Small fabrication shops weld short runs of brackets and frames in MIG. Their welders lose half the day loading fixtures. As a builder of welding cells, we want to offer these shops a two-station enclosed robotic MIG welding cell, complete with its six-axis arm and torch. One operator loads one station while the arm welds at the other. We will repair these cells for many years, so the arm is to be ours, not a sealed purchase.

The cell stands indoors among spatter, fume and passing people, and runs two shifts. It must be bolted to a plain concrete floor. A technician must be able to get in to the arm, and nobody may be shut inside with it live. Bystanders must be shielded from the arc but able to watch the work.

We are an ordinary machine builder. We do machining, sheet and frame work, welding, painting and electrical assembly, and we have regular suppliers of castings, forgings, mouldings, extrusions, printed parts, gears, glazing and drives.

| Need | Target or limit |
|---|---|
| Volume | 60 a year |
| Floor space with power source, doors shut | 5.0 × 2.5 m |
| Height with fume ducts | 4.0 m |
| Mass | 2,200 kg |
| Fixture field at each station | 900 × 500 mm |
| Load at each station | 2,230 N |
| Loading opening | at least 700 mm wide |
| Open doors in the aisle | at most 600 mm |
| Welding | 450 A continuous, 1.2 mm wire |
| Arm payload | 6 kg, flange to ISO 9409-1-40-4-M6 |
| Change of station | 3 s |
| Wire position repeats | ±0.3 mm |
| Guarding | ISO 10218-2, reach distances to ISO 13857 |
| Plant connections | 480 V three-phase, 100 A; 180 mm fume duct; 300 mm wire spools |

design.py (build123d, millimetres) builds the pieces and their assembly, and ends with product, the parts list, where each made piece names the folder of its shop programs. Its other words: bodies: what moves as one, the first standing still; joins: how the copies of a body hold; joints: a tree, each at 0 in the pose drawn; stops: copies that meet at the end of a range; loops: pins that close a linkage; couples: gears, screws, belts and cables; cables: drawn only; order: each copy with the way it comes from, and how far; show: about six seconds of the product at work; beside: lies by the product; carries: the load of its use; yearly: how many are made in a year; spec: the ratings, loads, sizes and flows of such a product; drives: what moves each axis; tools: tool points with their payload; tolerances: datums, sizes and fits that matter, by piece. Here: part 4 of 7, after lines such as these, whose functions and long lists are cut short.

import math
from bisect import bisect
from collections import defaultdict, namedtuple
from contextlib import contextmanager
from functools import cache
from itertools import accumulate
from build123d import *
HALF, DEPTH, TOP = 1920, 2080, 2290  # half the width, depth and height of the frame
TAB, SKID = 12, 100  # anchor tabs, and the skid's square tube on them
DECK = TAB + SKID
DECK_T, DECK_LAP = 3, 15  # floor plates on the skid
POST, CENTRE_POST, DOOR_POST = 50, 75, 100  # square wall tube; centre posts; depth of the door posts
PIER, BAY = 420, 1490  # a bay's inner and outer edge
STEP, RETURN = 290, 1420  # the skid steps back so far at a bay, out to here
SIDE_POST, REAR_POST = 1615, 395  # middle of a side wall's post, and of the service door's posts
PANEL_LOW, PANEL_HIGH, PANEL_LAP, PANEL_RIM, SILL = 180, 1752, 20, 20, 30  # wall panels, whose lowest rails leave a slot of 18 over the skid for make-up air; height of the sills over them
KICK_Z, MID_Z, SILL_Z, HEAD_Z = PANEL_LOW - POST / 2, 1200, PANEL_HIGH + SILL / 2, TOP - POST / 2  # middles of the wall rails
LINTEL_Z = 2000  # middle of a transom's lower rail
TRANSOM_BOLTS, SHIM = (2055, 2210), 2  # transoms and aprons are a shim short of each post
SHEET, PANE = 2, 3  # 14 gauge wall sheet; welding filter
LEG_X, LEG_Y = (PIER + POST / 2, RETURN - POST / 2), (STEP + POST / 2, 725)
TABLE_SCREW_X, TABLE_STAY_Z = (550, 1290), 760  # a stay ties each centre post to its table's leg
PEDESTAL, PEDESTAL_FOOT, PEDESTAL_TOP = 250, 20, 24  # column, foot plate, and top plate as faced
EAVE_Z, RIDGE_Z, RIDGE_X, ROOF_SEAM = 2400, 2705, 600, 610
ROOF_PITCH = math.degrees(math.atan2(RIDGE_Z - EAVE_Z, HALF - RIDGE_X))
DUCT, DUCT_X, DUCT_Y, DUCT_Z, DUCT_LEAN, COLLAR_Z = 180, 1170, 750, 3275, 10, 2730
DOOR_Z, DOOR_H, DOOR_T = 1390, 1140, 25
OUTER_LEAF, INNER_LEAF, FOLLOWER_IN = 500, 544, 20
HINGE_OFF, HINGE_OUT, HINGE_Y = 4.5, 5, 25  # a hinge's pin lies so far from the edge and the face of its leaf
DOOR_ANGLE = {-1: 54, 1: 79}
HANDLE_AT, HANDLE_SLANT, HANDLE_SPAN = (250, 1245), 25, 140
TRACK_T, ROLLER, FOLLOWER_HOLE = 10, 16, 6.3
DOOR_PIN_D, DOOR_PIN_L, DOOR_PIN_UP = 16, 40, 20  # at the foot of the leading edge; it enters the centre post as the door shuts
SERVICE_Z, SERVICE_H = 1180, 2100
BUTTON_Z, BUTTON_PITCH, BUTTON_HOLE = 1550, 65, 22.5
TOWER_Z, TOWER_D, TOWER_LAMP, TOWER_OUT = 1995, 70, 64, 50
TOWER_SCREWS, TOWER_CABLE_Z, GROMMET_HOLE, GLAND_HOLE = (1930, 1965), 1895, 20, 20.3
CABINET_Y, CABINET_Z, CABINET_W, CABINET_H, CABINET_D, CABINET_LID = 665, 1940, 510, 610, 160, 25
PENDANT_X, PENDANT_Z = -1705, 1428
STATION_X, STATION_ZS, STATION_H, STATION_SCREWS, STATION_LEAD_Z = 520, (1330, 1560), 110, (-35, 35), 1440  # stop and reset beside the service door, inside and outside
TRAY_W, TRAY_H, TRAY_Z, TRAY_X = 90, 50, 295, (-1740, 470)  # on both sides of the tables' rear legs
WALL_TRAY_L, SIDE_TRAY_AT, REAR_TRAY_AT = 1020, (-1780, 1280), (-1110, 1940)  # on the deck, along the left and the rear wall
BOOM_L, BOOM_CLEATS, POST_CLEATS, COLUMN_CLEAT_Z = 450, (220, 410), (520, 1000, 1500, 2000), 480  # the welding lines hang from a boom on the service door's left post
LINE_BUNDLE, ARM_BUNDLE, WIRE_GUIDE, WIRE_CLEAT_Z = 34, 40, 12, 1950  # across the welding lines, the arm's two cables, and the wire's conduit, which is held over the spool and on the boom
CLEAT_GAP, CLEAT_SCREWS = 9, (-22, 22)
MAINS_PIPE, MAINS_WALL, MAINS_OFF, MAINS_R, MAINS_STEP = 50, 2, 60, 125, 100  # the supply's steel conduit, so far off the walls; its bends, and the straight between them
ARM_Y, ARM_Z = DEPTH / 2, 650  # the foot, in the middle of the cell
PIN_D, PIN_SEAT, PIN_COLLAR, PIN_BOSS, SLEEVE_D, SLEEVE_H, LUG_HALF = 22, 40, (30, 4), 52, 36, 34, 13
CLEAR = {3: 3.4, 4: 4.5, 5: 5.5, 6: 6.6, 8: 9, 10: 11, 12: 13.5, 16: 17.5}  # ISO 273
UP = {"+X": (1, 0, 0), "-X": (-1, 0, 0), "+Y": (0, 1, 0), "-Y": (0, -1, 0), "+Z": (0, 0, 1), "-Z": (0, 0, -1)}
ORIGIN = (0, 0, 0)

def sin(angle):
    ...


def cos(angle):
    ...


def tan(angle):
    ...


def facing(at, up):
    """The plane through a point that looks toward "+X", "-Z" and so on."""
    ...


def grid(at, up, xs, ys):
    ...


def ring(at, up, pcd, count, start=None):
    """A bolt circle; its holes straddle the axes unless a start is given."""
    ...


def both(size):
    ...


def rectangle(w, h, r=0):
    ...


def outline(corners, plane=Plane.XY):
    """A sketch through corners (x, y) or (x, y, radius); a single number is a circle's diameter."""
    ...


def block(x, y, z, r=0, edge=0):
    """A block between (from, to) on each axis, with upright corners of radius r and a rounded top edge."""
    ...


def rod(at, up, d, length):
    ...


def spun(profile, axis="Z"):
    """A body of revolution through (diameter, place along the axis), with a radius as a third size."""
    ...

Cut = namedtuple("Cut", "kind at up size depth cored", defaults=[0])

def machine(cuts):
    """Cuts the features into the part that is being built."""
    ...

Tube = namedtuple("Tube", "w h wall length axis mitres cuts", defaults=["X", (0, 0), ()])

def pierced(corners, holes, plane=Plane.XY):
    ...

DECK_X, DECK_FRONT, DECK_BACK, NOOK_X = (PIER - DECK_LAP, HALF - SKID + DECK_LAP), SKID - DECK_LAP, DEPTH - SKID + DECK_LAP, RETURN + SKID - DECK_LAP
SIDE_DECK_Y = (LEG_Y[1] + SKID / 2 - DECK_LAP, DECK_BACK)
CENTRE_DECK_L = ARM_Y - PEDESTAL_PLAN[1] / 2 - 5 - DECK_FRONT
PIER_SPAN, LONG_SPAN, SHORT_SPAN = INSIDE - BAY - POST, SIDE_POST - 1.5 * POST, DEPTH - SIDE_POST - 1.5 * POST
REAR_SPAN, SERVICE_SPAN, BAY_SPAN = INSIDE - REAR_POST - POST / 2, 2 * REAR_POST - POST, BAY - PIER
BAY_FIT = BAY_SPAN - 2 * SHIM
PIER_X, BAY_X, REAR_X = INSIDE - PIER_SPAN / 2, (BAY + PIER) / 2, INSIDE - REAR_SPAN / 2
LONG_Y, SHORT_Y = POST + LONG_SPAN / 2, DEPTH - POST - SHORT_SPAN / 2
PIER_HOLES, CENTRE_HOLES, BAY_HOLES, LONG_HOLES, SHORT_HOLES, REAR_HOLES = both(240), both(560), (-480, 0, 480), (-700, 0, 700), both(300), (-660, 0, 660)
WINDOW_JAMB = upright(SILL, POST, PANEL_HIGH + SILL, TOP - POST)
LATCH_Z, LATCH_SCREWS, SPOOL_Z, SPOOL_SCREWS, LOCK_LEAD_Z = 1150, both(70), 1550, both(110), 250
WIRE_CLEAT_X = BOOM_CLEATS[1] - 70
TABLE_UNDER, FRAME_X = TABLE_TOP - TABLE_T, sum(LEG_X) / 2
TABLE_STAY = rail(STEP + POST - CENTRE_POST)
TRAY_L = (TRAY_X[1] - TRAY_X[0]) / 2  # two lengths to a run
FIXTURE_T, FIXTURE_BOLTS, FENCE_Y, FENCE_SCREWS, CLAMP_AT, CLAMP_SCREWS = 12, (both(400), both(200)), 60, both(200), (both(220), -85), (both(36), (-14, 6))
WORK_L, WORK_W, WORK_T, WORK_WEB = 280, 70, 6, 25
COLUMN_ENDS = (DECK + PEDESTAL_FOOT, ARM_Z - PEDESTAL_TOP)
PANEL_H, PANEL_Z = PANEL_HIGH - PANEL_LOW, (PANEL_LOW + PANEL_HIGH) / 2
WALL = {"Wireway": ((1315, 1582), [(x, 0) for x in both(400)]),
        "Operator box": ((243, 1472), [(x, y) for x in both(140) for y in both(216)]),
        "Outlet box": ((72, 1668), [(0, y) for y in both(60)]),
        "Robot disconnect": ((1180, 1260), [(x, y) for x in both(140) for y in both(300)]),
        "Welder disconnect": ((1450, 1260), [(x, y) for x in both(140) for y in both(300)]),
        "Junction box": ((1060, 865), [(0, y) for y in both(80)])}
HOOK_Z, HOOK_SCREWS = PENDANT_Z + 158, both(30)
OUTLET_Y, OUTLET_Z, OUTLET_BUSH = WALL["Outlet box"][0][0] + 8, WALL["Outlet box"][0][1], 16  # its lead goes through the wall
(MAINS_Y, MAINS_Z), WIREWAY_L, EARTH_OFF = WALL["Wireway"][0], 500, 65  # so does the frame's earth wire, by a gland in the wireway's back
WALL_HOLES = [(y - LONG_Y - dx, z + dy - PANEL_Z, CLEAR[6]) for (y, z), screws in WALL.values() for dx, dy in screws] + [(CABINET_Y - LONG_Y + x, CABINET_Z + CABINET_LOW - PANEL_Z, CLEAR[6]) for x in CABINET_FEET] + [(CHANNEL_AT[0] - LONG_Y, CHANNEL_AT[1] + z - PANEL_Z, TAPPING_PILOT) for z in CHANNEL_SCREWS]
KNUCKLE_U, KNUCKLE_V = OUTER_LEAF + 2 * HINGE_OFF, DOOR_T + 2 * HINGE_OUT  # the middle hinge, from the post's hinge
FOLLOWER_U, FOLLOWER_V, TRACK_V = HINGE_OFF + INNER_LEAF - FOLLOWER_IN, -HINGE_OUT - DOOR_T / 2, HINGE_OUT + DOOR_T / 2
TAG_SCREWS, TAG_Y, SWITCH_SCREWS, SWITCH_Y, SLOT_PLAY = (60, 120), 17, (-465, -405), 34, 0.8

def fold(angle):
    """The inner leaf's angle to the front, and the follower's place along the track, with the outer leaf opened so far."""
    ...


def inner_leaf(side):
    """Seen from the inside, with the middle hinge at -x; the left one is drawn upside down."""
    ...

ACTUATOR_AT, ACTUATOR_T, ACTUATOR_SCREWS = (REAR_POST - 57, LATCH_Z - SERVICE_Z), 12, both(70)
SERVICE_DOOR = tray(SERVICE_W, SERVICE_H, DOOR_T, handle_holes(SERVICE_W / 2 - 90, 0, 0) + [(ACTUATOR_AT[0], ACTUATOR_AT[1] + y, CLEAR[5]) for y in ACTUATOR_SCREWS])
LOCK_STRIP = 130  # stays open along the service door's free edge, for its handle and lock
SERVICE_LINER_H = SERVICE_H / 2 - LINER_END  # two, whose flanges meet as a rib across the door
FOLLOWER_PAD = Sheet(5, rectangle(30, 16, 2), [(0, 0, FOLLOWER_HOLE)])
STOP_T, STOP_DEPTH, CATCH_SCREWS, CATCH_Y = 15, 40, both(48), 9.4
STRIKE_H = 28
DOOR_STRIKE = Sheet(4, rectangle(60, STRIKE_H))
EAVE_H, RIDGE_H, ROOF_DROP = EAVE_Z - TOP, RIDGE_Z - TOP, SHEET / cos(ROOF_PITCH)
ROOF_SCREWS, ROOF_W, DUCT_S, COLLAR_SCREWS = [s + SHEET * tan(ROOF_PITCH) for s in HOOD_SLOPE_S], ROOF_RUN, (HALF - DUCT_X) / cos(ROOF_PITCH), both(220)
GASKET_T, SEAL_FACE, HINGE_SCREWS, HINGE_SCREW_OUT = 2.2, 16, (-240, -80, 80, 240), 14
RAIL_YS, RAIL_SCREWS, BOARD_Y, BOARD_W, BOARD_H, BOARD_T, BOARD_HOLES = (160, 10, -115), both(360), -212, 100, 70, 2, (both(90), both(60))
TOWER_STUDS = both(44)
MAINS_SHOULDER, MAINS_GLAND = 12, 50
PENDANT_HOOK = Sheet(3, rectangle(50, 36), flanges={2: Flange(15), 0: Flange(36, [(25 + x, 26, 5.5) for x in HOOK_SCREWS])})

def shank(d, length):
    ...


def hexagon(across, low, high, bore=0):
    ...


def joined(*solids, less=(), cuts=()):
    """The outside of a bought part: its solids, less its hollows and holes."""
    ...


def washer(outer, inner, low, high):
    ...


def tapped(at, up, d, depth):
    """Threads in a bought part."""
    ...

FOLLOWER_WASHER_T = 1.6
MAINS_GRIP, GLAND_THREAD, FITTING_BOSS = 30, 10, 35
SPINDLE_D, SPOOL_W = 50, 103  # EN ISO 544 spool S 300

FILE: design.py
# ================================================================ door fittings
def hinge_leaf(length, hand):
    """One leaf of a continuous hinge: pin along z, leaf toward +x, its back on y = hand x HINGE_OFF."""
    count = round(length / 100) * 2 + 1
    knuckle, knuckles = length / count, []
    for k in range(hand < 0, count, 2):
        low = k * knuckle - length / 2 + 0.05
        knuckles += [rod((0, 0, low), "+Z", 8, knuckle - 0.1), block((0, 5), sorted((hand * 2.5, hand * HINGE_OFF)), (low, low + knuckle - 0.1))]
    pin = rod((0, 0, -length / 2), "+Z", 4 if hand > 0 else 4.1, length)
    plate = block((4.4, 28), sorted((hand * 2.5, hand * HINGE_OFF)), both(length))
    return joined(plate, knuckles, pin) if hand > 0 else joined(plate, knuckles, less=[pin])


@cache
def make_door_hinge_pin_leaf():
    return hinge_leaf(DOOR_H - 40, 1)


@cache
def make_door_hinge_leaf():
    return hinge_leaf(DOOR_H - 40, -1)


@cache
def make_service_hinge_pin_leaf():
    return hinge_leaf(SERVICE_H - 100, 1)


@cache
def make_service_hinge_leaf():
    return hinge_leaf(SERVICE_H - 100, -1)


def screwed_leaf(hand):
    return joined(hinge_leaf(CABINET_H - 50, hand), cuts=[Cut("drill", [(HINGE_SCREW_OUT, HINGE_OFF, z) for z in HINGE_SCREWS], "+Y", 5.5, 2 * HINGE_OFF)])


@cache
def make_cabinet_hinge_pin_leaf():
    return screwed_leaf(1)


@cache
def make_cabinet_hinge_leaf():
    return screwed_leaf(-1)


HANDLE_THREADS = [tapped([(x, 0, 0) for x in both(HANDLE_SPAN)], "-Z", 6, 12)]


@cache
def make_door_handle():
    a = HANDLE_SPAN / 2
    bow = [(-a - 14, 0), (-a + 14, 0), (-a + 22, 30, 8), (a - 22, 30, 8), (a - 14, 0), (a + 14, 0), (a + 4, 45, 20), (-a - 4, 45, 20)]
    with BuildPart() as part:
        extrude(outline(bow, Plane.XZ), 13, both=True)
        fillet([e for e in part.edges() if abs(e.center().Y) > 12.9 and e.center().Z > 0.1], 4)
        machine(HANDLE_THREADS)
    return part.part


@cache
def make_door_follower():  # stud track roller KR 16
    return spun([*shank(6, 16), (12, 0), (12, 2), (ROLLER, 2), (ROLLER, 13, 0.5), (0, 13)])


TAG_THREADS = [tapped([(x, 0, 0) for x in both(TAG_SCREWS[1] - TAG_SCREWS[0])], "-Z", 4, 10)]


@cache
def make_transom_sleeve():
    return washer(12, 7, 0, POST - 6)


@cache
def make_door_tag():
    return joined(block(both(76), both(22), (0, 20), 3, 2), cuts=TAG_THREADS)


@cache
def make_door_switch():
    return joined(block(both(80), both(22), (0, 18), 3, 2), cuts=[Cut("drill", [(x, 0, 18) for x in both(SWITCH_SCREWS[1] - SWITCH_SCREWS[0])], "+Z", CLEAR[4], 18)])


@cache
def make_door_catch():
    """Its poles lie on y = 0, and the door is toward +y."""
    return joined(block(both(60), (-18, -0.8), (0, 3), 3), block(both(35), (-18, -0.8), (0, 17), 0, 1), *[block(both(31), (-1, 0), (z, z + 1.5)) for z in (3, 12.5)],
                  cuts=[Cut("pocket", [(x, -CATCH_Y, 3) for x in CATCH_SCREWS], "+Z", (3.5, 6, 1.7), 3)])


@cache
def make_guard_release():  # frees the service door from inside
    return spun([(0, 0), (22, 0), (22, 12), (40, 14), (40, 26, 5), (0, 28)])


@cache
def make_guard_lock():
    """On the post's inner face, with its holding magnet reaching round to the actuator on the service door."""
    magnet = block([ACTUATOR_AT[0] - REAR_POST + x for x in both(26)], both(100), (-POST + HINGE_OUT + SHEET + ACTUATOR_T, 0), 3)
    return joined(block((-70, 20), both(110), (0, 28), 4), magnet, cuts=[Cut("drill", [(0, y, 28) for y in LATCH_SCREWS], "+Z", CLEAR[5], 28)])


ACTUATOR_THREADS = [tapped([(0, y, 0) for y in ACTUATOR_SCREWS], "-Z", 5, 10)]


@cache
def make_guard_actuator():  # the lock's armature, with its coded tag
    return joined(block(both(28), both(104), (0, ACTUATOR_T), 3), cuts=ACTUATOR_THREADS)


@cache
def make_shim():
    return joined(block(both(24), both(24), (0, SHIM), 2), less=[block((-CLEAR[6] / 2, 20), both(CLEAR[6]), (0, SHIM), 3)])


@cache
def make_toggle_clamp():
    frame = Solid.extrude(outline([(-22, 0), (14, 0), (14, 30), (92, 36), (92, 48), (6, 52), (-8, 125, 5), (-22, 123, 5), (-14, 50)], Plane.YZ.offset(-7)).face(), (14, 0, 0))
    return joined(block(both(50), (-24, 16), (0, 3), 4), frame, rod((0, 82, 6), "+Z", 16, 10), rod((0, 82, 6), "+Z", 8, 50), cuts=[Cut("drill", grid((0, 0, 3), "+Z", *CLAMP_SCREWS), "+Z", CLEAR[6], 3)])


@cache
def make_workpiece():
    return joined(block(both(WORK_L), (-WORK_W, 0), (0, WORK_T)), block(both(WORK_L), (-WORK_WEB, WORK_T - WORK_WEB), (WORK_T, 60)))


@cache
def make_earth_lug():
    return joined(washer(28, 13, 0, 4), block(both(18), (10, 34), (0, 4)), rod((0, 30, 11), "+Y", 22, 34))


@cache
def make_gas_coupling():
    return spun([(0, 0), (14, 0), (14, 14), (22, 16), (22, 52), (12, 52), (12, 68), (0, 68)])


# ================================================================ ducts
DUCT_ROOF_Z = EAVE_Z - ROOF_DROP + (HALF - DUCT_X) * tan(ROOF_PITCH)
ROOF_SLOPE = Plane(ORIGIN, (cos(ROOF_PITCH), 0, -sin(ROOF_PITCH)), (sin(ROOF_PITCH), 0, cos(ROOF_PITCH)))
DUCT_WALL, DUCT_LAP, RISER_FOOT = 0.8, 50, 70
BRANCH_X = -DUCT_X + (DUCT_Z - COLLAR_Z - RISER_FOOT) * tan(DUCT_LEAN) + 170  # where the left riser's branch ends


@cache
def make_duct_collar():
    with BuildPart() as part:
        add(washer(DUCT - 2 * DUCT_WALL, DUCT - 4 * DUCT_WALL, -40, COLLAR_Z - DUCT_ROOF_Z + DUCT_LAP))
        add(washer(DUCT + 4, DUCT - 3 * DUCT_WALL, COLLAR_Z - DUCT_ROOF_Z - 5, COLLAR_Z - DUCT_ROOF_Z))
        split(bisect_by=ROOF_SLOPE)
        extrude(pierced(rectangle(260, 260, 6), [(0, 0, DUCT - 8)] + [(x, y, 6) for x in COLLAR_SCREWS for y in COLLAR_SCREWS], ROOF_SLOPE), 1.5, dir=ROOF_SLOPE.z_dir)
    return part.part


def riser(d):
    """The left riser's room of diameter d, from its collar: an elbow, the leaning pipe and its branch."""
    knee, lean = Vector(0, 0, RISER_FOOT), Vector(sin(DUCT_LEAN), 0, cos(DUCT_LEAN))
    seam = Plane(knee, z_dir=lean + Vector(0, 0, 1))
    rise = DUCT_Z - COLLAR_Z
    return joined(rod(ORIGIN, "+Z", d, 2 * RISER_FOOT).split(seam, Keep.BOTTOM), Solid.make_cylinder(d / 2, rise + 190, Plane(knee - lean * 50, z_dir=lean)).split(seam),
                  rod((BRANCH_X + DUCT_X - 170, 0, rise), "+X", d - 2 * DUCT_WALL, 170 + DUCT_LAP))


@cache
def make_left_riser():
    return joined(riser(DUCT), washer(DUCT + 5, DUCT - 1, 18, 26), less=[riser(DUCT - 2 * DUCT_WALL)])


@cache
def make_right_riser():
    """A capped tee on its collar."""
    rise = DUCT_Z - COLLAR_Z
    return joined(rod(ORIGIN, "+Z", DUCT, rise), rod((-170 - DUCT_LAP, 0, rise), "+X", DUCT - 2 * DUCT_WALL, 60), rod((-170, 0, rise), "+X", DUCT + 6, 300), rod((110, 0, rise), "+X", DUCT + 12, 22),
                  *[washer(DUCT + 5, DUCT - 1, z, z + 8) for z in (rise - 210, rise - 130)],
                  less=[rod(ORIGIN, "+Z", DUCT - 2 * DUCT_WALL, rise), rod((-170 - DUCT_LAP, 0, rise), "+X", DUCT - 4 * DUCT_WALL, 60), rod((-169, 0, rise), "+X", DUCT + 4, 299)])


@cache
def make_duct_run():
    length = DUCT_X - 170 - BRANCH_X
    return joined(washer(DUCT, DUCT - 2 * DUCT_WALL, 0, length), *[washer(DUCT + 6, DUCT - 1, z, z + 22) for z in (10, length - 520, length - 32)])


# ================================================================ buttons, lamps and pendant
BUTTON_BODY = [(0, -52), (21.6, -52), (21.6, -16), (22, -16), (22, 0)]  # IEC 60947-5-1, 22.5 hole


@cache
def make_stop_button():
    return spun([*BUTTON_BODY, (28, 0), (28, 16), (22, 16), (22, 22), (40, 24), (40, 36, 5), (0, 38)])


@cache
def make_stop_legend():
    return washer(58, BUTTON_HOLE, 0, 1)


@cache
def make_start_bezel():
    return spun([*BUTTON_BODY, (38, 0), (38, 14), (44, 16), (44, 34), (38, 34), (38, 18), (0, 18)])


@cache
def make_start_button():
    return spun([(0, 18), (34, 18), (34, 30, 3), (0, 31)])


@cache
def make_reset_bezel():
    return spun([*BUTTON_BODY, (36, 0), (36, 8, 2), (28, 8), (28, 3), (0, 3)])


@cache
def make_reset_button():
    return spun([(0, 3), (27, 3), (27, 7, 1), (0, 7)])


STATION_W, STATION_D, STATION_THREADS = 70, 55, [tapped([(0, y, 0) for y in STATION_SCREWS], "-Z", 6, 12)]


@cache
def make_service_station():
    return joined(block(both(STATION_W), both(STATION_H), (0, STATION_D), 6, 3), cuts=STATION_THREADS)


@cache
def make_station_stop():
    return spun([(0, 0), (26, 0), (26, 16), (40, 18), (40, 32, 6), (0, 34)])


@cache
def make_station_reset():
    return spun([(0, 0), (29, 0), (29, 10, 2), (0, 10)])


@cache
def make_selector_switch():
    return joined(spun([*BUTTON_BODY, (36, 0), (36, 14, 3), (26, 15), (26, 22), (0, 22)]), Rot(0, 0, 45) * block((-4, 4), (-22, 14), (21, 38), 2, 2))


@cache
def make_key_switch():
    return joined(spun([*BUTTON_BODY, (36, 0), (36, 22, 3), (24, 23), (24, 32), (0, 32)]), block((-1, 1), (-11, 11), (31, 60)))


@cache
def make_key_legend():
    return joined(block(both(56), both(60), (0, 1), 4), less=[rod(ORIGIN, "+Z", BUTTON_HOLE, 1)])


@cache
def make_blanking_plug():
    return spun([(0, -14), (22, -14), (22, 0), (36, 0), (36, 4, 1.5), (28, 4), (28, 2.5), (0, 2.5)])


@cache
def make_button_nut():
    return hexagon(28, 0, 6, 22)


TOWER_BASE, TOWER_THREADS = 28, [tapped([(x, 0, 0) for x in TOWER_STUDS], "-Z", 5, 10)]


@cache
def make_tower_base():
    return joined(spun([(0, 0), (TOWER_D - 4, 0), (TOWER_D, 4), (TOWER_D, TOWER_BASE), (0, TOWER_BASE)]), cuts=TOWER_THREADS)


@cache
def make_tower_lamp():
    return spun([(0, 0), (TOWER_D - 4, 0), (TOWER_D - 4, 3), (TOWER_D, 4), (TOWER_D, TOWER_LAMP - 4), (TOWER_D - 4, TOWER_LAMP - 3), (TOWER_D - 4, TOWER_LAMP), (0, TOWER_LAMP)])


@cache
def make_tower_cap():
    return spun([(0, 0), (TOWER_D, 0), (TOWER_D, 16, 4), (0, 18)])


PENDANT_T, KEYPAD, SCREEN = 52, ((-60, 60), (-128, 20)), ((-56, 68), (42, 112))


@cache
def make_teach_pendant():
    """Its back lies on z = 0; the hanger is on top, and the hand strap at the left."""
    shape = [(-72, -138, 12), (72, -138, 12), (72, 0, 20), (92, 22, 10), (92, 134, 22), (-84, 134, 22), (-84, 104, 6), (-98, 96, 8), (-98, 22, 10), (-72, 0, 20)]
    strap = [(-70, -130), (-70, -122), (-104, -118), (-116, -30), (-90, 16), (-97, 20), (-126, -24), (-112, -126)]
    with BuildPart() as part:
        extrude(outline(shape), PENDANT_T, dir=(0, 0, 1))
        fillet(part.edges().group_by(Axis.Z)[-1], 5)
        add([block(*KEYPAD, (PENDANT_T - 2, PENDANT_T), 4), block(*SCREEN, (PENDANT_T - 4, PENDANT_T), 3), block((-86, -66), (40, 92), (PENDANT_T - 1.5, PENDANT_T), 3)], mode=Mode.SUBTRACT)
        extrude(pierced([(-46, 130), (46, 130), (40, HOOK_Z - PENDANT_Z + 9, 10), (-40, HOOK_Z - PENDANT_Z + 9, 10)], [(0, HOOK_Z + PENDANT_HOOK.t - PENDANT_Z - 10, 68, 20, 4)], Plane.XY.offset(21)), 8, dir=(0, 0, 1))
        extrude(outline(strap, Plane.XY.offset(10)), 30, dir=(0, 0, 1))
        add(rod((-52, -136, 22), "-Y", 20, 34))
        add([block((x - 6, x + 6), (28, 37), (PENDANT_T - 1, PENDANT_T + 1.5), 2) for x in range(-45, 58, 17)])  # function keys
        add([block((x - 1.5, x + 1.5), (y, y + 4), (14, PENDANT_T - 8)) for x in both(144) for y in range(-112, -20, 10)])  # ribs of the grips
    return part.part


@cache
def make_pendant_keypad():
    keys = [block((x - 6, x + 6), (y - 6, y + 6), (1, 3.5)) for x in range(-48, 49, 16) for y in range(-116, 10, 17)]
    return joined(block(*KEYPAD, (0, 2), 4), keys)


@cache
def make_pendant_screen():
    return block(*SCREEN, (0, 1.5), 3)


@cache
def make_pendant_stop():
    return spun([(0, 0), (16, 0), (16, 6), (28, 7), (28, 18, 5), (0, 19)])


# ================================================================ on the left wall: back on z = 0, x toward the front, y up
def wall_threads(name):
    return [tapped([(x, y, 0) for x, y in WALL[name][1]], "-Z", 6, 12)]


OPERATOR_W, OPERATOR_H, OPERATOR_D = 186, 266, 148


@cache
def make_operator_box():
    loop = Solid.make_torus(18, 8, Plane((20, OPERATOR_H / 2 + 6, 95), (0, 1, 0), (1, 0, 0)))
    return joined(block(both(OPERATOR_W), both(OPERATOR_H), (0, OPERATOR_D), 3), block((OPERATOR_W / 2 - 1, OPERATOR_W / 2 + 9), (-108, 6), (84, 124), 1), loop,
                  rod((OPERATOR_W / 2 + 1, 16, 88), "+Z", 8, 32), block((OPERATOR_W / 2 - 1, OPERATOR_W / 2 + 12), (-116, -104), (96, 112)),  # hinge and catch of the port's flap
                  block((OPERATOR_W / 2 - 1, OPERATOR_W / 2 + 22), (-OPERATOR_H / 2 - 20, OPERATOR_H / 2 - 20), (0, 3), 3), rod((OPERATOR_W / 2 + 11, -OPERATOR_H / 2 - 8, 3), "+Z", 11, 5),
                  cuts=wall_threads("Operator box"))


@cache
def make_operator_panel():
    return joined(block(both(OPERATOR_W), both(OPERATOR_H), (0, 8), 3, 2), [rod(at, "+Z", 8, 2) for at in grid((0, 0, 8), "+Z", both(OPERATOR_W - 22), both(OPERATOR_H - 22))])


@cache
def make_operator_stop():
    return spun([(0, 0), (26, 0), (26, 16), (40, 18), (40, 34, 6), (0, 36)])


@cache
def make_operator_breaker():
    """The breaker's rotary handle on its plate, and the mode key below it."""
    return joined(block((-70, 10), (-52, 40), (0, 12), 6), rod((-30, -6, 0), "+Z", 66, 34), block((-40, -20), (-46, 34), (33, 66), 4, 4), block((0, 62), (-48, -30), (0, 10), 3),
                  block((48, 62), (-82, -40), (0, 3)), rod((55, -80, 0), "+Z", 30, 14), block((54, 56), (-90, -70), (13, 38)))


@cache
def make_outlet_box():
    return joined(block(both(60), both(100), (0, 42), 4), block(both(68), both(108), (42, 45), 5), block(both(10), (-12, 4), (44, 58), 2), rod((29, 26, 21), "+X", 24, 16), [rod((0, y, 45), "+Z", 7, 2) for y in both(84)],
                  rod((WALL["Outlet box"][0][0] - OUTLET_Y, 0, 0), "-Z", OUTLET_BUSH, 10), cuts=wall_threads("Outlet box"))


SWITCH_W, SWITCH_H, SWITCH_D = 190, 370, 105


def disconnect(name):
    """A fused safety switch with a crowned door; its handle's boss is on the front side."""
    crown = Solid.extrude(outline([(-130, SWITCH_D), (130, SWITCH_D), (90, SWITCH_D + 42, 100), (-90, SWITCH_D + 42, 100)], Plane.YZ.offset(-70)).face(), (140, 0, 0))
    return joined(block(both(SWITCH_W), both(SWITCH_H), (0, SWITCH_D - 18), 3), block(both(SWITCH_W + 6), both(SWITCH_H + 6), (SWITCH_D - 18, SWITCH_D), 4, 3), crown,
                  block((SWITCH_W / 2 - 1, SWITCH_W / 2 + 14), (-40, 120), (20, SWITCH_D + 15), 2), rod((SWITCH_W / 2 - 1, -140, 30), "+X", 32, 20),
                  rod((SWITCH_W / 2 + 12, 55, 82), "+X", 92, 4), [rod((SWITCH_W / 2 + 14, y, 32), "+X", 8, 2) for y in (-28, 108)],  # the mechanism's cover and its screws
                  Solid.make_torus(11, 2.5, facing((60, -150, SWITCH_D + 4), "+X")), cuts=wall_threads(name))  # the padlock's eye


@cache
def make_robot_disconnect():
    return disconnect("Robot disconnect")


@cache
def make_welder_disconnect():
    return disconnect("Welder disconnect")


@cache
def make_disconnect_handle():
    lever = pierced([(-13, -13, 12), (13, -13, 12), (17, 110, 16), (-17, 110, 16)], [(0, 93, 14)], Plane.YZ.rotated((15, 0, 0)))
    return joined(Solid.extrude(lever.face(), (14, 0, 0)))


WIREWAY_THREADS = [*wall_threads("Wireway"), tapped([(-WIREWAY_L / 2, 0, MAINS_OFF)], "-X", MAINS_GLAND, GLAND_THREAD + 2), tapped([(EARTH_OFF, 0, 0)], "-Z", 20, 8)]


@cache
def make_wireway():
    (y, z), top = WALL["Wireway"][0], WALL["Robot disconnect"][0][1] + SWITCH_H / 2
    nipples = [rod((y - WALL[name][0][0], top - z, 45), "+Y", 36, z - top) for name in ("Robot disconnect", "Welder disconnect")]
    return joined(block(both(WIREWAY_L), both(102), (0, 102)), block(both(WIREWAY_L + 6), both(106), (102, 105), 2), [rod(at, "+Z", 9, 3) for at in grid((0, 0, 105), "+Z", both(WIREWAY_L - 30), both(70))], *nipples, cuts=WIREWAY_THREADS)


PLUG_D = 120


@cache
def make_mains_plug():  # IEC 60309
    """Its cord grip is at z = 0, and its three phase pins and earth pin stand in the shroud."""
    body = spun([(0, 0), (48, 0), (56, 40), (92, 70, 10), (92, 170), (PLUG_D, 170), (PLUG_D, 200), (82, 200), (82, 270), (74, 270), (74, 205), (0, 205)])
    return joined(body, [rod(at, "+Z", 10, 55) for at in ring((0, 0, 205), "+Z", 42, 4)])


@cache
def make_junction_box():
    return joined(block(both(110), both(120), (0, 40), 3), block(both(104), both(114), (40, 44), 3), block(both(110), both(120), (44, 82), 3, 3), [rod(at, "+Z", 8, 2) for at in grid((0, 0, 82), "+Z", both(88), both(98))],
                  rod((0, -59, 30), "-Y", 34, 18), cuts=wall_threads("Junction box"))


# ================================================================ in and on the cabinet
STANDOFF_H, RAIL_L, RAIL_H = 12, 400, 7.5


@cache
def make_cabinet_gasket():
    """3 thick, and squeezed by over a quarter against the cabinet's flange."""
    span = (GASKET_T - 3, GASKET_T)
    return joined(block(both(CABINET_W - 6), both(CABINET_H - 6), span, 5), less=[block(both(CABINET_W - 30), both(CABINET_H - 30), span, 3)])


LATCH_SPAN = 18 + GASKET_T + CABINET_LID / 2


@cache
def make_cabinet_clamp():
    return joined(block((-10, LATCH_SPAN + 9), both(34), (0, 3), 4), block((8, LATCH_SPAN - 8), both(26), (2, 20), 3, 3), cuts=[Cut("drill", [(0, 0, 3), (LATCH_SPAN, 0, 3)], "+Z", 5.5, 3)])


@cache
def make_cabinet_hasp():
    return joined(block(both(26), both(60), (0, 3), 3), block(both(3), both(36), (2, 24)), less=[rod((-2, 0, 14), "+X", 10, 4)])


@cache
def make_backplate_standoff():
    return washer(16, 6, 0, STANDOFF_H)


@cache
def make_board_spacer():
    return washer(6, 3.2, 0, 8)


def grommet(wall, hole=GROMMET_HOLE, bore=15):
    return spun([(bore, -2), (hole + 4, -2), (hole + 4, 0), (hole, 0), (hole, wall), (hole + 2, wall), (hole - 1, wall + 2), (bore, wall + 2)])


@cache
def make_grommet():
    return grommet(SHEET)


@cache
def make_post_grommet():
    return grommet(3)


def top_hat(play=0.0):
    """EN 60715 TH 35-7.5."""
    half = [(13.5 + play, 0), (13.5 + play, RAIL_H - 1 - play), (17.5 + play, RAIL_H - 1 - play), (17.5 + play, RAIL_H), (12.5, RAIL_H), (12.5, 1)]
    half = half[:4] if play else half
    return Solid.extrude(outline(half + [(-y, z) for y, z in half[::-1]], Plane.YZ.offset(-RAIL_L / 2)).face(), (RAIL_L, 0, 0))


@cache
def make_din_rail():
    return joined(top_hat(), cuts=[Cut("drill", [(x, 0, 1) for x in RAIL_SCREWS], "+Z", CLEAR[4], 1)])


def din_device(w, h, deep):
    """A unit that clips on the rail, with a step for its terminals above and below."""
    return joined(block(both(w), both(h), (4, 0.7 * deep)), block(both(w), both(0.6 * h), (0.7 * deep, deep), 1, 1), less=[top_hat(0.02)])


@cache
def make_power_supply():
    return din_device(60, 124, 115)


@cache
def make_safety_controller():
    return din_device(45, 100, 115)


@cache
def make_safety_input_module():
    return din_device(22.5, 100, 115)


@cache
def make_safety_relay():
    return din_device(22.5, 100, 115)


@cache
def make_motion_monitor():
    return din_device(68, 100, 115)


@cache
def make_contactor():
    return din_device(45, 85, 98)


@cache
def make_circuit_breaker():
    return din_device(36, 85, 72)


@cache
def make_io_module():
    return din_device(110, 100, 70)


def terminal_blocks(count, pitch, h, deep):
    seams = [pitch * (k - count / 2) for k in range(1, count)]
    return joined(din_device(count * pitch, h, deep), less=[[block((x - 0.3, x + 0.3), both(h), (deep - 6, deep)) for x in seams]])


FUSE_H, TERMINAL_H, TERMINAL_COUNT, TERMINAL_PITCH = 60, 70, 62, 5.2


@cache
def make_fuse_row():
    return terminal_blocks(10, 8.2, FUSE_H, 62)


@cache
def make_terminal_row():
    return terminal_blocks(TERMINAL_COUNT, TERMINAL_PITCH, TERMINAL_H, 62)


# ================================================================ where each copy goes, in the order of assembly
PLACES, BODIES, JOINS, STEPS, SCREWS, O_RINGS, DOWELS, NUTTED = defaultdict(list), {"cell": []}, [], [[]], {}, {}, {}, set()
SIDES = {-1: "Left", 1: "Right"}


def place(origin, x="+X", z="+Z"):
    return Plane(origin, UP[x], UP[z]).location


def on(origin, up):
    return facing(origin, up).location


def sided(side, origin, x="+X", z="+Z", even="x", thick=0):
    """A place on the right, or its mirror image on the left for a piece that is even along one of its own axes."""
    plane, image = Plane(origin, UP[x], UP[z]), lambda v, flip=False: Vector(-v.X, v.Y, v.Z) * (-1 if flip else 1)
    return (plane if side > 0 else Plane(image(plane.origin + plane.z_dir * thick), image(plane.x_dir, even == "x"), image(plane.z_dir, even == "z"))).location


def point(at, xyz=ORIGIN):
    return [round(v, 4) for v in (at * Pos(*xyz)).position]


def toward(at, way):
    return [round(v, 7) + 0.0 for v in (at * Pos(*UP.get(way, way))).position - at.position]


def copy(name, at, body="cell"):
    PLACES[name].append(at)
    BODIES.setdefault(body, []).append(f"{name}-{len(PLACES[name])}")
    return BODIES[body][-1]


def step(copies, at, way, travel):
    STEPS[-1].append({"put": copies, "from": toward(at, way), "travel": travel})
    return copies


def put(name, at, way="+Z", travel=200, body="cell", **joins):
    """One copy, which comes from the side "way" of its own frame; joins are given as weld=[copies] and so on."""
    new = step([copy(name, at, body)], at, way, travel)[0]
    JOINS.extend([new, other, how] for how, others in joins.items() for other in others)
    return new


def put_unit(parts, way="+Z", travel=200):
    """The parts (name, place, body) of one bought unit, in one step."""
    return step([copy(*part) for part in parts], parts[0][1], way, travel)


def screws(kind, d, length, frame, heads, up, body="cell", travel=0, locked=False):
    """Screws whose heads bear on these points of a frame, driven from its side "up"."""
    name = f"{kind} screw " + (f"{d}x{length}" if kind == "Tapping" else f"M{d}x{length}") + " with thread lock" * locked
    SCREWS[name] = (kind, d, length)
    return step([copy(name, frame * on(head, up), body) for head in heads], frame, up, travel or length + 10)


def rivet_nuts():
    """Once a weldment is painted, a nut is set in each hole that its tubes have for one."""
    for name, places in list(PLACES.items()):
        size = globals().get(name.upper().replace(" ", "_"))
        for k, at in enumerate(places if isinstance(size, Tube) else (), 1):
            for cut in [cut for cut in size.cuts if cut.kind == "rivet nut" and (name, k) not in NUTTED]:
                nuts = step([copy(f"Rivet nut M{cut.size}", at * on(mouth, cut.up)) for mouth in cut.at], at, cut.up, 20)
                JOINS.extend([nut, f"{name}-{k}", "crimp"] for nut in nuts)
            NUTTED.add((name, k))


def dowel(size, frame, at, up, host, body="cell", sunk=0):
    """A pin that is pressed into the hole with its mouth at this point: half way, unless sunk says how far."""
    name = f"Dowel {size[0]}x{size[1]}"
    DOWELS[name] = size
    return put(name, frame * on(at, up) * Pos(0, 0, -(sunk or size[1] / 2)), travel=size[1] + 5, body=body, press=[host])


def shims(side, y, heights):
    """Pushed in from the front, between a bay's posts and what is screwed to them."""
    for x, up in zip(both(BAY_SPAN), ("+X", "-X")):
        for z in heights:
            put("Shim", place((side * BAY_X + x, y, z), "+Y", up), "-X", 80)


def earth(frame, terminal="Ring terminal", mouth=(26.5, 0, 5.8)):
    """One protective earth wire's terminal on a stud of its own; returns where the wire enters it."""
    put(terminal, frame * Pos(0, 0, 3), travel=25)
    put("Lock washer", frame * Pos(0, 0, 4), travel=25)
    put("Nut M6", frame * Pos(0, 0, 4.7), travel=25)
    return "cell", frame, mouth, "-X"


def stop_pin(at, host, body="cell"):
    pin = put("Stop pin", at, travel=PIN_SEAT + 10, body=body, press=[host])
    put("Stop sleeve", at * Pos(0, 0, PIN_COLLAR[1]), travel=SLEEVE_H + 10, body=body, press=[pin])


def screw_cleat(name, at, length, body="cell", clear=None):
    """In the cell, cleat and screws are lowered beside their place; clear is the way from there."""
    put(name, at, travel=30, body=body)
    if clear:
        then(WORLD, clear, (0, 0, TOP))
    screws("Button", 5, length, at, [(0, y, 3) for y in CLEAT_SCREWS], "+Z", body, travel=40, locked=body != "cell")
    if clear:
        then(WORLD, clear, (0, 0, TOP))


def then(frame, *moves):
    """The last step's way out goes on by further moves."""
    last = STEPS[-1].pop()
    STEPS[-1].append({"put": last["put"], "path": [[v * last["travel"] for v in last["from"]], *(toward(frame, move) for move in moves)]})


@contextmanager
def aside(name, frame, way, travel):
    """What is put inside this block is built on the bench, and then goes in as one."""
    STEPS.append([])
    yield
    steps = STEPS.pop()
    STEPS[-1].append({"group": name, "steps": steps})
    step([f"@{name}"], frame, way, travel)


# ---------------------------------------------------------------- the welded skid, with pedestal and table frames
WORLD, SKID_Z, POST_Z = Location(), TAB + SKID / 2, (DECK + TOP) / 2
SKID_X, LONG_X, RETURN_X, REAR_Y = HALF - SKID / 2, PIER - SKID / 2, RETURN + SKID / 2, DEPTH - SKID / 2
PEDESTAL_YS, TAB_AT, REAR_TAB_AT = (ARM_Y - SKID, ARM_Y + SKID), (525, 300), (1000, DEPTH - 10)  # every anchor hole lies outside the skid
LEGS, DECKS = {}, {}
SKIDS = {"rear": put("Rear skid", place((0, REAR_Y, SKID_Z), "-X")), "centre": put("Centre skid", place((0, SKID / 2, SKID_Z)))}
for side in SIDES:
    lay = lambda name, x, y, way, *welds: put(name, sided(side, (x, y, SKID_Z), way, even="z"), weld=[SKIDS.get((side, w)) or SKIDS[w] for w in welds])
    SKIDS[side, "side"] = lay("Side skid", SKID_X, DEPTH / 2, "+Y", "rear")
    SKIDS[side, "long"] = lay("Long skid", LONG_X, (DEPTH - SKID / 2) / 2, "+Y", "rear", "centre")
    SKIDS[side, "pier"] = lay("Pier skid", (SKID_X + RETURN_X) / 2, SKID / 2, "+X", "side")
    SKIDS[side, "return"] = lay("Return skid", RETURN_X, (SKID + STEP) / 2, "+Y", "pier")
    SKIDS[side, "bay"] = lay("Bay skid", (PIER + RETURN_X) / 2, STEP + SKID / 2, "+X", "return", "long")
    SKIDS[side, "table"] = lay("Table skid", (PIER + HALF - SKID) / 2, LEG_Y[1], "+X", "side", "long")
    for (x, y), way, under in ((TAB_AT, "+X", SKIDS[side, "bay"]), (REAR_TAB_AT, "-X", SKIDS["rear"])):
        put("Anchor tab", sided(-side, (-x, y, 0), way, even="z", thick=TAB), "+Z" if side > 0 else "-Z", weld=[under])
    for x, y, under in ((SKID_X, SKID / 2, "side"), (SKID_X, DEPTH / 2, "side"), (SKID_X, REAR_Y, "side"), (RETURN_X, SKID / 2, "return"), (LONG_X, SKID / 2, "long"), *((LONG_X, y, "long") for y in PEDESTAL_YS)):
        put("Skid pad", Pos(side * x, y, 0), "-Z", weld=[SKIDS[side, under]])
    put("Bay deck", sided(side, (0, 0, DECK), even="z", thick=DECK_T), "+Z" if side > 0 else "-Z", weld=[SKIDS[side, key] for key in ("bay", "table", "side")])
    DECKS[side] = put("Side deck", Pos(side * sum(DECK_X) / 2, sum(SIDE_DECK_Y) / 2, DECK), weld=[SKIDS["rear"], *(SKIDS[side, key] for key in ("table", "side", "long"))])
    legs = LEGS[side] = [[put(name, Pos(side * x, y, (DECK + TABLE_UNDER - POST) / 2), weld=[SKIDS[side, under]]) for x in LEG_X] for name, y, under in (("Front leg", LEG_Y[0], "bay"), ("Rear leg", LEG_Y[1], "table"))]
    beams = [put("Table beam", Pos(side * FRAME_X, y, TABLE_UNDER - POST / 2), weld=pair) for y, pair in zip(LEG_Y, legs)]
    for x in LEG_X:
        put("Table tie", place((side * x, sum(LEG_Y) / 2, TABLE_UNDER - POST / 2), "+Y"), weld=beams)
bearers = [put("Pedestal skid", Pos(0, y, SKID_Z), weld=[SKIDS[side, "long"] for side in SIDES]) for y in PEDESTAL_YS]
for y in (DECK_FRONT + CENTRE_DECK_L / 2, DECK_BACK - CENTRE_DECK_L / 2):
    put("Centre deck", Pos(0, y, DECK), weld=[SKIDS[side, "long"] for side in SIDES])
for at, way in ((SIDE_TRAY_AT, "+Y"), (REAR_TRAY_AT, "+X")):
    put("Wall tray", place((*at, DECK + DECK_T), way), weld=[DECKS[-1]])
# signals and the arm's cables lie in the front tray, and the welding returns in the rear one
TRAY_YS = [LEG_Y[1] + y for y in both(POST + TRAY_W)]
for y, way in zip(TRAY_YS, ("-Y", "+Y")):
    middle = put("Cable tray", Pos(TRAY_X[1] - TRAY_L / 2, y, TRAY_Z), way, 100, weld=[LEGS[side][1][0] for side in SIDES])
    put("Cable tray", Pos(TRAY_X[0] + TRAY_L / 2, y, TRAY_Z), way, 100, weld=[LEGS[-1][1][1], middle])
with aside("Pedestal", WORLD, "+Z", 200):
    sole = put("Pedestal base", Pos(0, ARM_Y, DECK))
    column = put("Pedestal column", Pos(0, ARM_Y, sum(COLUMN_ENDS) / 2), weld=[sole])
    pedestal = put("Pedestal plate", Pos(0, ARM_Y, ARM_Z - PEDESTAL_TOP), weld=[column])
JOINS += [[sole, bearer, "weld"] for bearer in bearers]

# ---------------------------------------------------------------- walls
WALL_X, BACK_Y, BUTTON_X, POSTS, PANES = HALF - POST / 2, DEPTH - POST / 2, PIER - CENTRE_POST / 2, {}, []


def wall(at, posts, rails, skin, window, holes, travel=100):
    """A field between two posts, on a frame at floor level with +y inward: rails from the bottom up, and its panel."""
    heights = [KICK_Z, MID_Z, SILL_Z, HEAD_Z] if len(rails) > 3 else [KICK_Z, SILL_Z, HEAD_Z]
    copies = [put(name, at * Pos(0, 0, z), "-Y", travel, weld=posts) for name, z in zip(rails, heights)]
    PANES.append((window, at * on((0, POST / 2, (SILL_Z + HEAD_Z) / 2), "+Y"), holes, HEAD_Z - SILL_Z))
    return copies, put(skin, at * place((0, -POST / 2 - SHEET, PANEL_Z), "-X", "+Y"), "-Z", weld=posts + copies[:-1])

for side, hand in SIDES.items():
    for key, name, x, y, under in (("front", "Wall post", WALL_X, POST / 2, SKIDS[side, "side"]), ("middle", "Wall post", WALL_X, SIDE_POST, SKIDS[side, "side"]), ("back", "Wall post", WALL_X, BACK_Y, SKIDS[side, "side"]),
                                   ("service", "Latch post" if side > 0 else "Boom post", REAR_POST, BACK_Y, SKIDS["rear"]),
                                   ("door", f"{hand} door post", BAY + POST / 2, DOOR_POST / 2, SKIDS[side, "pier"]), ("centre", f"{hand} centre post", BUTTON_X, CENTRE_POST / 2, SKIDS["centre"])):
        POSTS[side, key] = put(name, Pos(side * x, y, POST_Z), weld=[under])
    between = lambda *keys: [POSTS[side, key] for key in keys]
    put("Table stay", place((side * (PIER - POST / 2), CENTRE_POST + TABLE_STAY.length / 2, TABLE_STAY_Z), "+Y"), "+Y" if side > 0 else "-Y", 60, weld=[POSTS[side, "centre"], LEGS[side][0][0]])
    rails, skin = wall(sided(side, (PIER_X, POST / 2, 0)), between("door", "front"), ["Pier rail", "Pier sill", "Pier head"], "Pier panel" if side > 0 else "Pendant panel", "Pier window", PIER_HOLES)
    for x, post in zip(both(PIER_SPAN - WINDOW_JAMB.w), between("door", "front")):
        put("Window jamb", Pos(side * (PIER_X + x), POST / 2, (PANEL_HIGH + SILL + TOP - POST) / 2), "-Y", 100, weld=[post, *rails[1:]])
    wall(sided(side, (WALL_X, LONG_Y, 0), "+Y"), between("front", "middle"), ["Long rail", "Long rail", "Long sill", "Long head" if side > 0 else "Cabinet head"], "Side panel" if side > 0 else "Control panel", "Side window", LONG_HOLES)
    wall(sided(side, (WALL_X, SHORT_Y, 0), "+Y"), between("middle", "back"), ["Short rail", "Short rail", "Short sill", "Short head"], "Short panel", "Short window", SHORT_HOLES)
    wall(sided(side, (REAR_X, BACK_Y, 0), "-X"), between("back", "service"), ["Rear rail", "Rear rail", "Rear sill", "Rear head"], "Station panel" if side > 0 else "Rear panel", "Rear window", REAR_HOLES)
rails, skin = wall(Pos(0, POST / 2, 0), [POSTS[side, "centre"] for side in SIDES], ["Centre rail", "Centre sill", "Centre head"], "Centre panel", "Centre window", CENTRE_HOLES)
put("Barrier stud", Pos(0, (POST + PANEL_RIM) / 2, PANEL_Z), "+Y", 100, weld=rails[:2])
put("Service head", place((0, BACK_Y, HEAD_Z), "-X"), weld=[POSTS[side, "service"] for side in SIDES])
put("Line boom", place((-REAR_POST, DEPTH - POST - BOOM_L / 2, HEAD_Z), "-Y"), weld=[POSTS[-1, "service"]])
FRAME_STUD = place((POST - HALF, MAINS_Y - 130, MID_Z), "+Y", "+X")
put("Earth stud", FRAME_STUD, travel=30, weld=["Long rail-2"])

# ---------------------------------------------------------------- doors
DOORS, TRACK_Z, STOP_X, LEAF_IN = {}, LINTEL_Z - POST / 2 - TRACK_T, 1370, HINGE_Y + HINGE_OUT + DOOR_T


def handle(leaf, holes, body):
    (x0, y0, _), (x1, y1, _) = holes
    grip = put("Door handle", leaf * Plane(((x0 + x1) / 2, (y0 + y1) / 2, 0), (x1 - x0, y1 - y0, 0), (0, 0, -1)).location, travel=30, body=body)
    screws("Button", 6, 12, leaf, [(x, y, SHEET) for x, y, _ in holes], "+Z", body, travel=70)
    then(WORLD, (0, 0, 1400))
    return grip


# The bare doors are set true in their openings and welded on with the frame, before it is painted.
for side, hand in SIDES.items():
    # each frame has its origin on a hinge pin, x along the shut door toward the centre, and y inward
    angle, outer_body, inner_body = DOOR_ANGLE[side], f"{hand.lower()} outer leaf", f"{hand.lower()} inner leaf"
    post = sided(-side, (HINGE_OFF - BAY, HINGE_Y, DOOR_Z), even="z")
    outer = post * Rot(0, 0, -angle)
    knuckle = outer * Pos(KNUCKLE_U, KNUCKLE_V, 0)
    inner = knuckle * Rot(0, 0, angle + fold(angle)[0])
    leaf, top = inner * on((HINGE_OFF + INNER_LEAF / 2, -HINGE_OUT - DOOR_T, 0), "+Y"), side * DOOR_H / 2
    with aside(f"{hand} door", WORLD, "+Z", 1600):
        first = put("Outer door leaf", outer * on((HINGE_OFF + OUTER_LEAF / 2, HINGE_OUT, 0), "+Y"), body=outer_body)
        put("Outer liner", outer * on((HINGE_OFF + OUTER_LEAF / 2, HINGE_OUT + DOOR_T, 0), "-Y"), "-Z", 40, outer_body, weld=[first])
        put("Door strike", outer * on((BAY - HINGE_OFF - STOP_X, HINGE_OUT + DOOR_T - DOOR_STRIKE.t, top - side * (SHEET + STRIKE_H / 2)), "+Y"), travel=30, body=outer_body, weld=[first])
        hinge = put_unit([("Door hinge pin leaf", post * Rot(0, 0, 90), "cell"), ("Door hinge leaf", outer * Rot(0, 0, 90), outer_body)], "+Y", 60)
        middle = put_unit([("Door hinge leaf", knuckle * Rot(0, 0, -90), outer_body), ("Door hinge pin leaf", inner * Rot(0, 0, -90), inner_body)], "+Y", 60)
        with aside(f"{hand} inner leaf", inner, "+X", 100):
            second = put(f"{hand} inner leaf", leaf, body=inner_body)
            pad = leaf * on((INNER_LEAF / 2 - FOLLOWER_IN, top - side * SHEET, DOOR_T / 2), "-Y" if side > 0 else "+Y")
            pin_pad = leaf * on((INNER_LEAF / 2 - SHEET, side * DOOR_PIN_UP - top, DOOR_T / 2), "-X")
            for at in (pad, pin_pad):
                put("Follower pad", at, travel=20, body=inner_body, weld=[second])
            put("Inner liner", leaf * on((0, 0, DOOR_T), "-Z"), "-Z", 40, inner_body, weld=[second])
    JOINS += [[hinge[0], POSTS[side, "door"], "weld"], [hinge[1], first, "weld"], [middle[0], first, "weld"], [middle[1], second, "weld"]]
    DOORS[side] = {"post": post, "knuckle": knuckle, "leaf": leaf, "pad": pad, "pin pad": pin_pad, "outer leaf": first}
SERVICE, SERVICE_LEAF = place((HINGE_OFF - SERVICE_SPAN / 2, DEPTH, SERVICE_Z), "-Y"), on((0, DEPTH - HINGE_OUT, SERVICE_Z), "-Y")  # on its pin, with x into the gap; on its skin
with aside("Service door", WORLD, "+Y", 200):
    service_door = put("Service door", SERVICE_LEAF, body="service door")
    for y in both(SERVICE_LINER_H):
        put("Service liner", SERVICE_LEAF * on((-LOCK_STRIP / 2, y, DOOR_T), "-Z"), "-Z", 40, "service door", weld=[service_door])
    hinge = put_unit([("Service hinge pin leaf", SERVICE * Rot(180, 0, 0), "cell"), ("Service hinge leaf", SERVICE * Rot(180, 0, 0), "service door")], "+Y", 60)
JOINS += [[hinge[0], POSTS[-1, "service"], "weld"], [hinge[1], service_door, "weld"]]

# ---------------------------------------------------------------- after painting: door fittings, transoms and windows
rivet_nuts()
for side, hand in SIDES.items():
    door, inner_body, top, (up, down) = DOORS[side], f"{hand.lower()} inner leaf", side * DOOR_H / 2, ("+Y", "-Y")[::side]
    leaf = door["leaf"]
    handle(leaf, inner_leaf(side).holes, inner_body)
    follower = put("Door follower", leaf * on((INNER_LEAF / 2 - FOLLOWER_IN, top, DOOR_T / 2), up), travel=30, body=inner_body)
    put("Follower washer", door["pad"] * Pos(0, 0, FOLLOWER_PAD.t), travel=20, body=inner_body)
    put("Nut M6", door["pad"] * Pos(0, 0, FOLLOWER_PAD.t + FOLLOWER_WASHER_T), travel=20, body=inner_body)
    put("Door pin", door["pin pad"] * on((0, 0, -SHEET), "-Z"), travel=30, body=inner_body)
    put("Nut M6", door["pin pad"] * Pos(0, 0, FOLLOWER_PAD.t), travel=20, body=inner_body)
    then(leaf, (0, 0, 30), (0, -side * 80, 0))
    put("Door tag", leaf * on((INNER_LEAF / 2 - sum(TAG_SCREWS) / 2, top - side * SHEET, TAG_Y), down), travel=30, body=inner_body)
    then(leaf, (0, 0, 24), (0, side * 400, 0))
    screws("Button", 4, 10, leaf, [(INNER_LEAF / 2 - u, top, TAG_Y) for u in TAG_SCREWS], up, inner_body, locked=True)
    # the transom, a weldment of its own, comes down over the follower
    transom, track_y = Pos(side * BAY_X, POST / 2, 0), HINGE_Y + TRACK_V
    with aside(f"{hand} transom", WORLD, "+Z", 400):
        sill = put("Transom sill", transom * Pos(0, 0, LINTEL_Z))
        stiles = [put("Transom stile", transom * Pos(x, 0, (LINTEL_Z + HEAD_Z) / 2), weld=[sill]) for x in both(BAY_FIT - POST)]
        for x, stile in zip(both(BAY_FIT - POST), stiles):
            for z in TRANSOM_BOLTS:
                put("Transom sleeve", transom * on((x + 3 - POST / 2, 0, z), "+X"), "+Y", weld=[stile])
        put("Transom head", transom * Pos(0, 0, HEAD_Z), weld=stiles)
        track = put("Door track", sided(side, (BAY_X, track_y, TRACK_Z), even="z", thick=TRACK_T), "-Z" if side > 0 else "+Z", weld=[sill])
        stop = put("Door stop", on((side * STOP_X, LEAF_IN + STOP_DEPTH / 2, TRACK_Z), "-Z"), weld=[track])
        rivet_nuts()
        catch = on((side * STOP_X, LEAF_IN, TRACK_Z - STOP_T), "-Z")
        put("Door catch", catch, travel=30)
        screws("Cap", 3, 8, catch, [(x, -CATCH_Y, 3) for x in CATCH_SCREWS], "+Z")
        switch = on((side * (BAY_X + sum(SWITCH_SCREWS) / 2), track_y + SWITCH_Y, TRACK_Z), "-Z")
        put("Door switch", switch)
        screws("Cap", 4, 25, switch, [(x, 0, 18) for x in both(SWITCH_SCREWS[1] - SWITCH_SCREWS[0])], "+Z")
    shims(side, POST / 2, TRANSOM_BOLTS)
    for end, up in ((-1, "+X"), (1, "-X")):
        screws("Cap", 6, 70, transom, [(end * (BAY_FIT / 2 - POST), 0, z) for z in TRANSOM_BOLTS], up)
    PANES.append(("Transom window", transom * on((0, POST / 2, (LINTEL_Z + HEAD_Z) / 2), "+Y"), BAY_HOLES, HEAD_Z - LINTEL_Z))
    door.update(roller=point(PLACES["Door follower"][-1], (0, 0, 8)), shut=[door["outer leaf"], stop], open=[follower, track], switch=switch)

service_handle = handle(SERVICE_LEAF, SERVICE_DOOR.holes[:2], "service door")
actuator = put("Guard actuator", SERVICE_LEAF * Pos(*ACTUATOR_AT, SHEET), travel=80, body="service door")
then(WORLD, (0, 0, 1400))
screws("Button", 5, 10, SERVICE_LEAF * Pos(*ACTUATOR_AT), [(0, y, 0) for y in ACTUATOR_SCREWS], "-Z", "service door", locked=True)
LOCK, SPOOL = on((REAR_POST, DEPTH - POST, LATCH_Z), "-Y"), on((REAR_POST, DEPTH - POST, SPOOL_Z), "-Y")
put_unit([("Guard lock", LOCK, "cell"), ("Guard release", LOCK * Pos(-35, 0, 28), "cell")], travel=80)
screws("Cap", 5, 40, LOCK, [(0, y, 28) for y in LATCH_SCREWS], "+Z")
STATIONS = (on((STATION_X, DEPTH, STATION_ZS[0]), "-Y"), place((STATION_X, DEPTH + SHEET, STATION_ZS[1]), "-X", "+Y"))
for side in SIDES:
    put("Post grommet", on((side * (REAR_POST - POST / 2 + 3), BACK_Y, HEAD_Z), "-X" if side > 0 else "+X"), "-Z", 20)  # through the post's open top
    then(WORLD, (0, 0, 100))
    put("Post grommet", on((side * (REAR_POST + POST / 2), BACK_Y, STATION_ZS[0] if side > 0 else LOCK_LEAD_Z), "-X" if side > 0 else "+X"), "-Z", 20)
put("Grommet", on((STATION_X, DEPTH + SHEET, STATION_LEAD_Z), "-Y"), "-Z", 20)
for at in STATIONS:
    put_unit([("Service station", at, "cell"), ("Station stop", at * Pos(0, 22, STATION_D), "cell"), ("Station reset", at * Pos(0, -28, STATION_D), "cell")], travel=100)
    screws("Button", 6, 12, at, [(0, y, -SHEET) for y in STATION_SCREWS], "-Z", travel=100)
for at in [on((-REAR_POST, DEPTH - POST, z), "-Y") for z in POST_CLEATS] + [on((-REAR_POST, DEPTH - POST - x, TOP - POST), "-Z") for x in BOOM_CLEATS]:
    screw_cleat("Line cleat", at, 16, clear=(150, 0, 0))
WIRE_CLEATS = (on((REAR_POST, DEPTH - POST, WIRE_CLEAT_Z), "-Y"), place((POST / 2 - REAR_POST, DEPTH - POST - WIRE_CLEAT_X, HEAD_Z), "+Z", "+X"))
for at in WIRE_CLEATS:
    screw_cleat("Wire cleat", at, 16, clear=(60, -60, 0))
screw_cleat("Pedestal cleat", place((-PEDESTAL / 2, ARM_Y, COLUMN_CLEAT_Z), "+Z", "-X"), 10, clear=(-100, 0, 0))
put("Spool spindle", SPOOL, travel=50)
screws("Button", 6, 20, SPOOL, [(0, y, 6) for y in SPOOL_SCREWS], "+Z")
put("Wire spool", SPOOL * Pos(0, 0, 26), travel=140)
put("Spool nut", SPOOL * Pos(0, 0, 26 + SPOOL_W), travel=30)
for name, at, holes, height in sorted(PANES, key=lambda pane: not pane[0].startswith("S")):
    put(name, at, travel=80)
for name, at, holes, height in PANES:
    screws("Flanged", 5, 16, at, grid((0, 0, PANE), "+Z", holes, both(height)), "+Z")
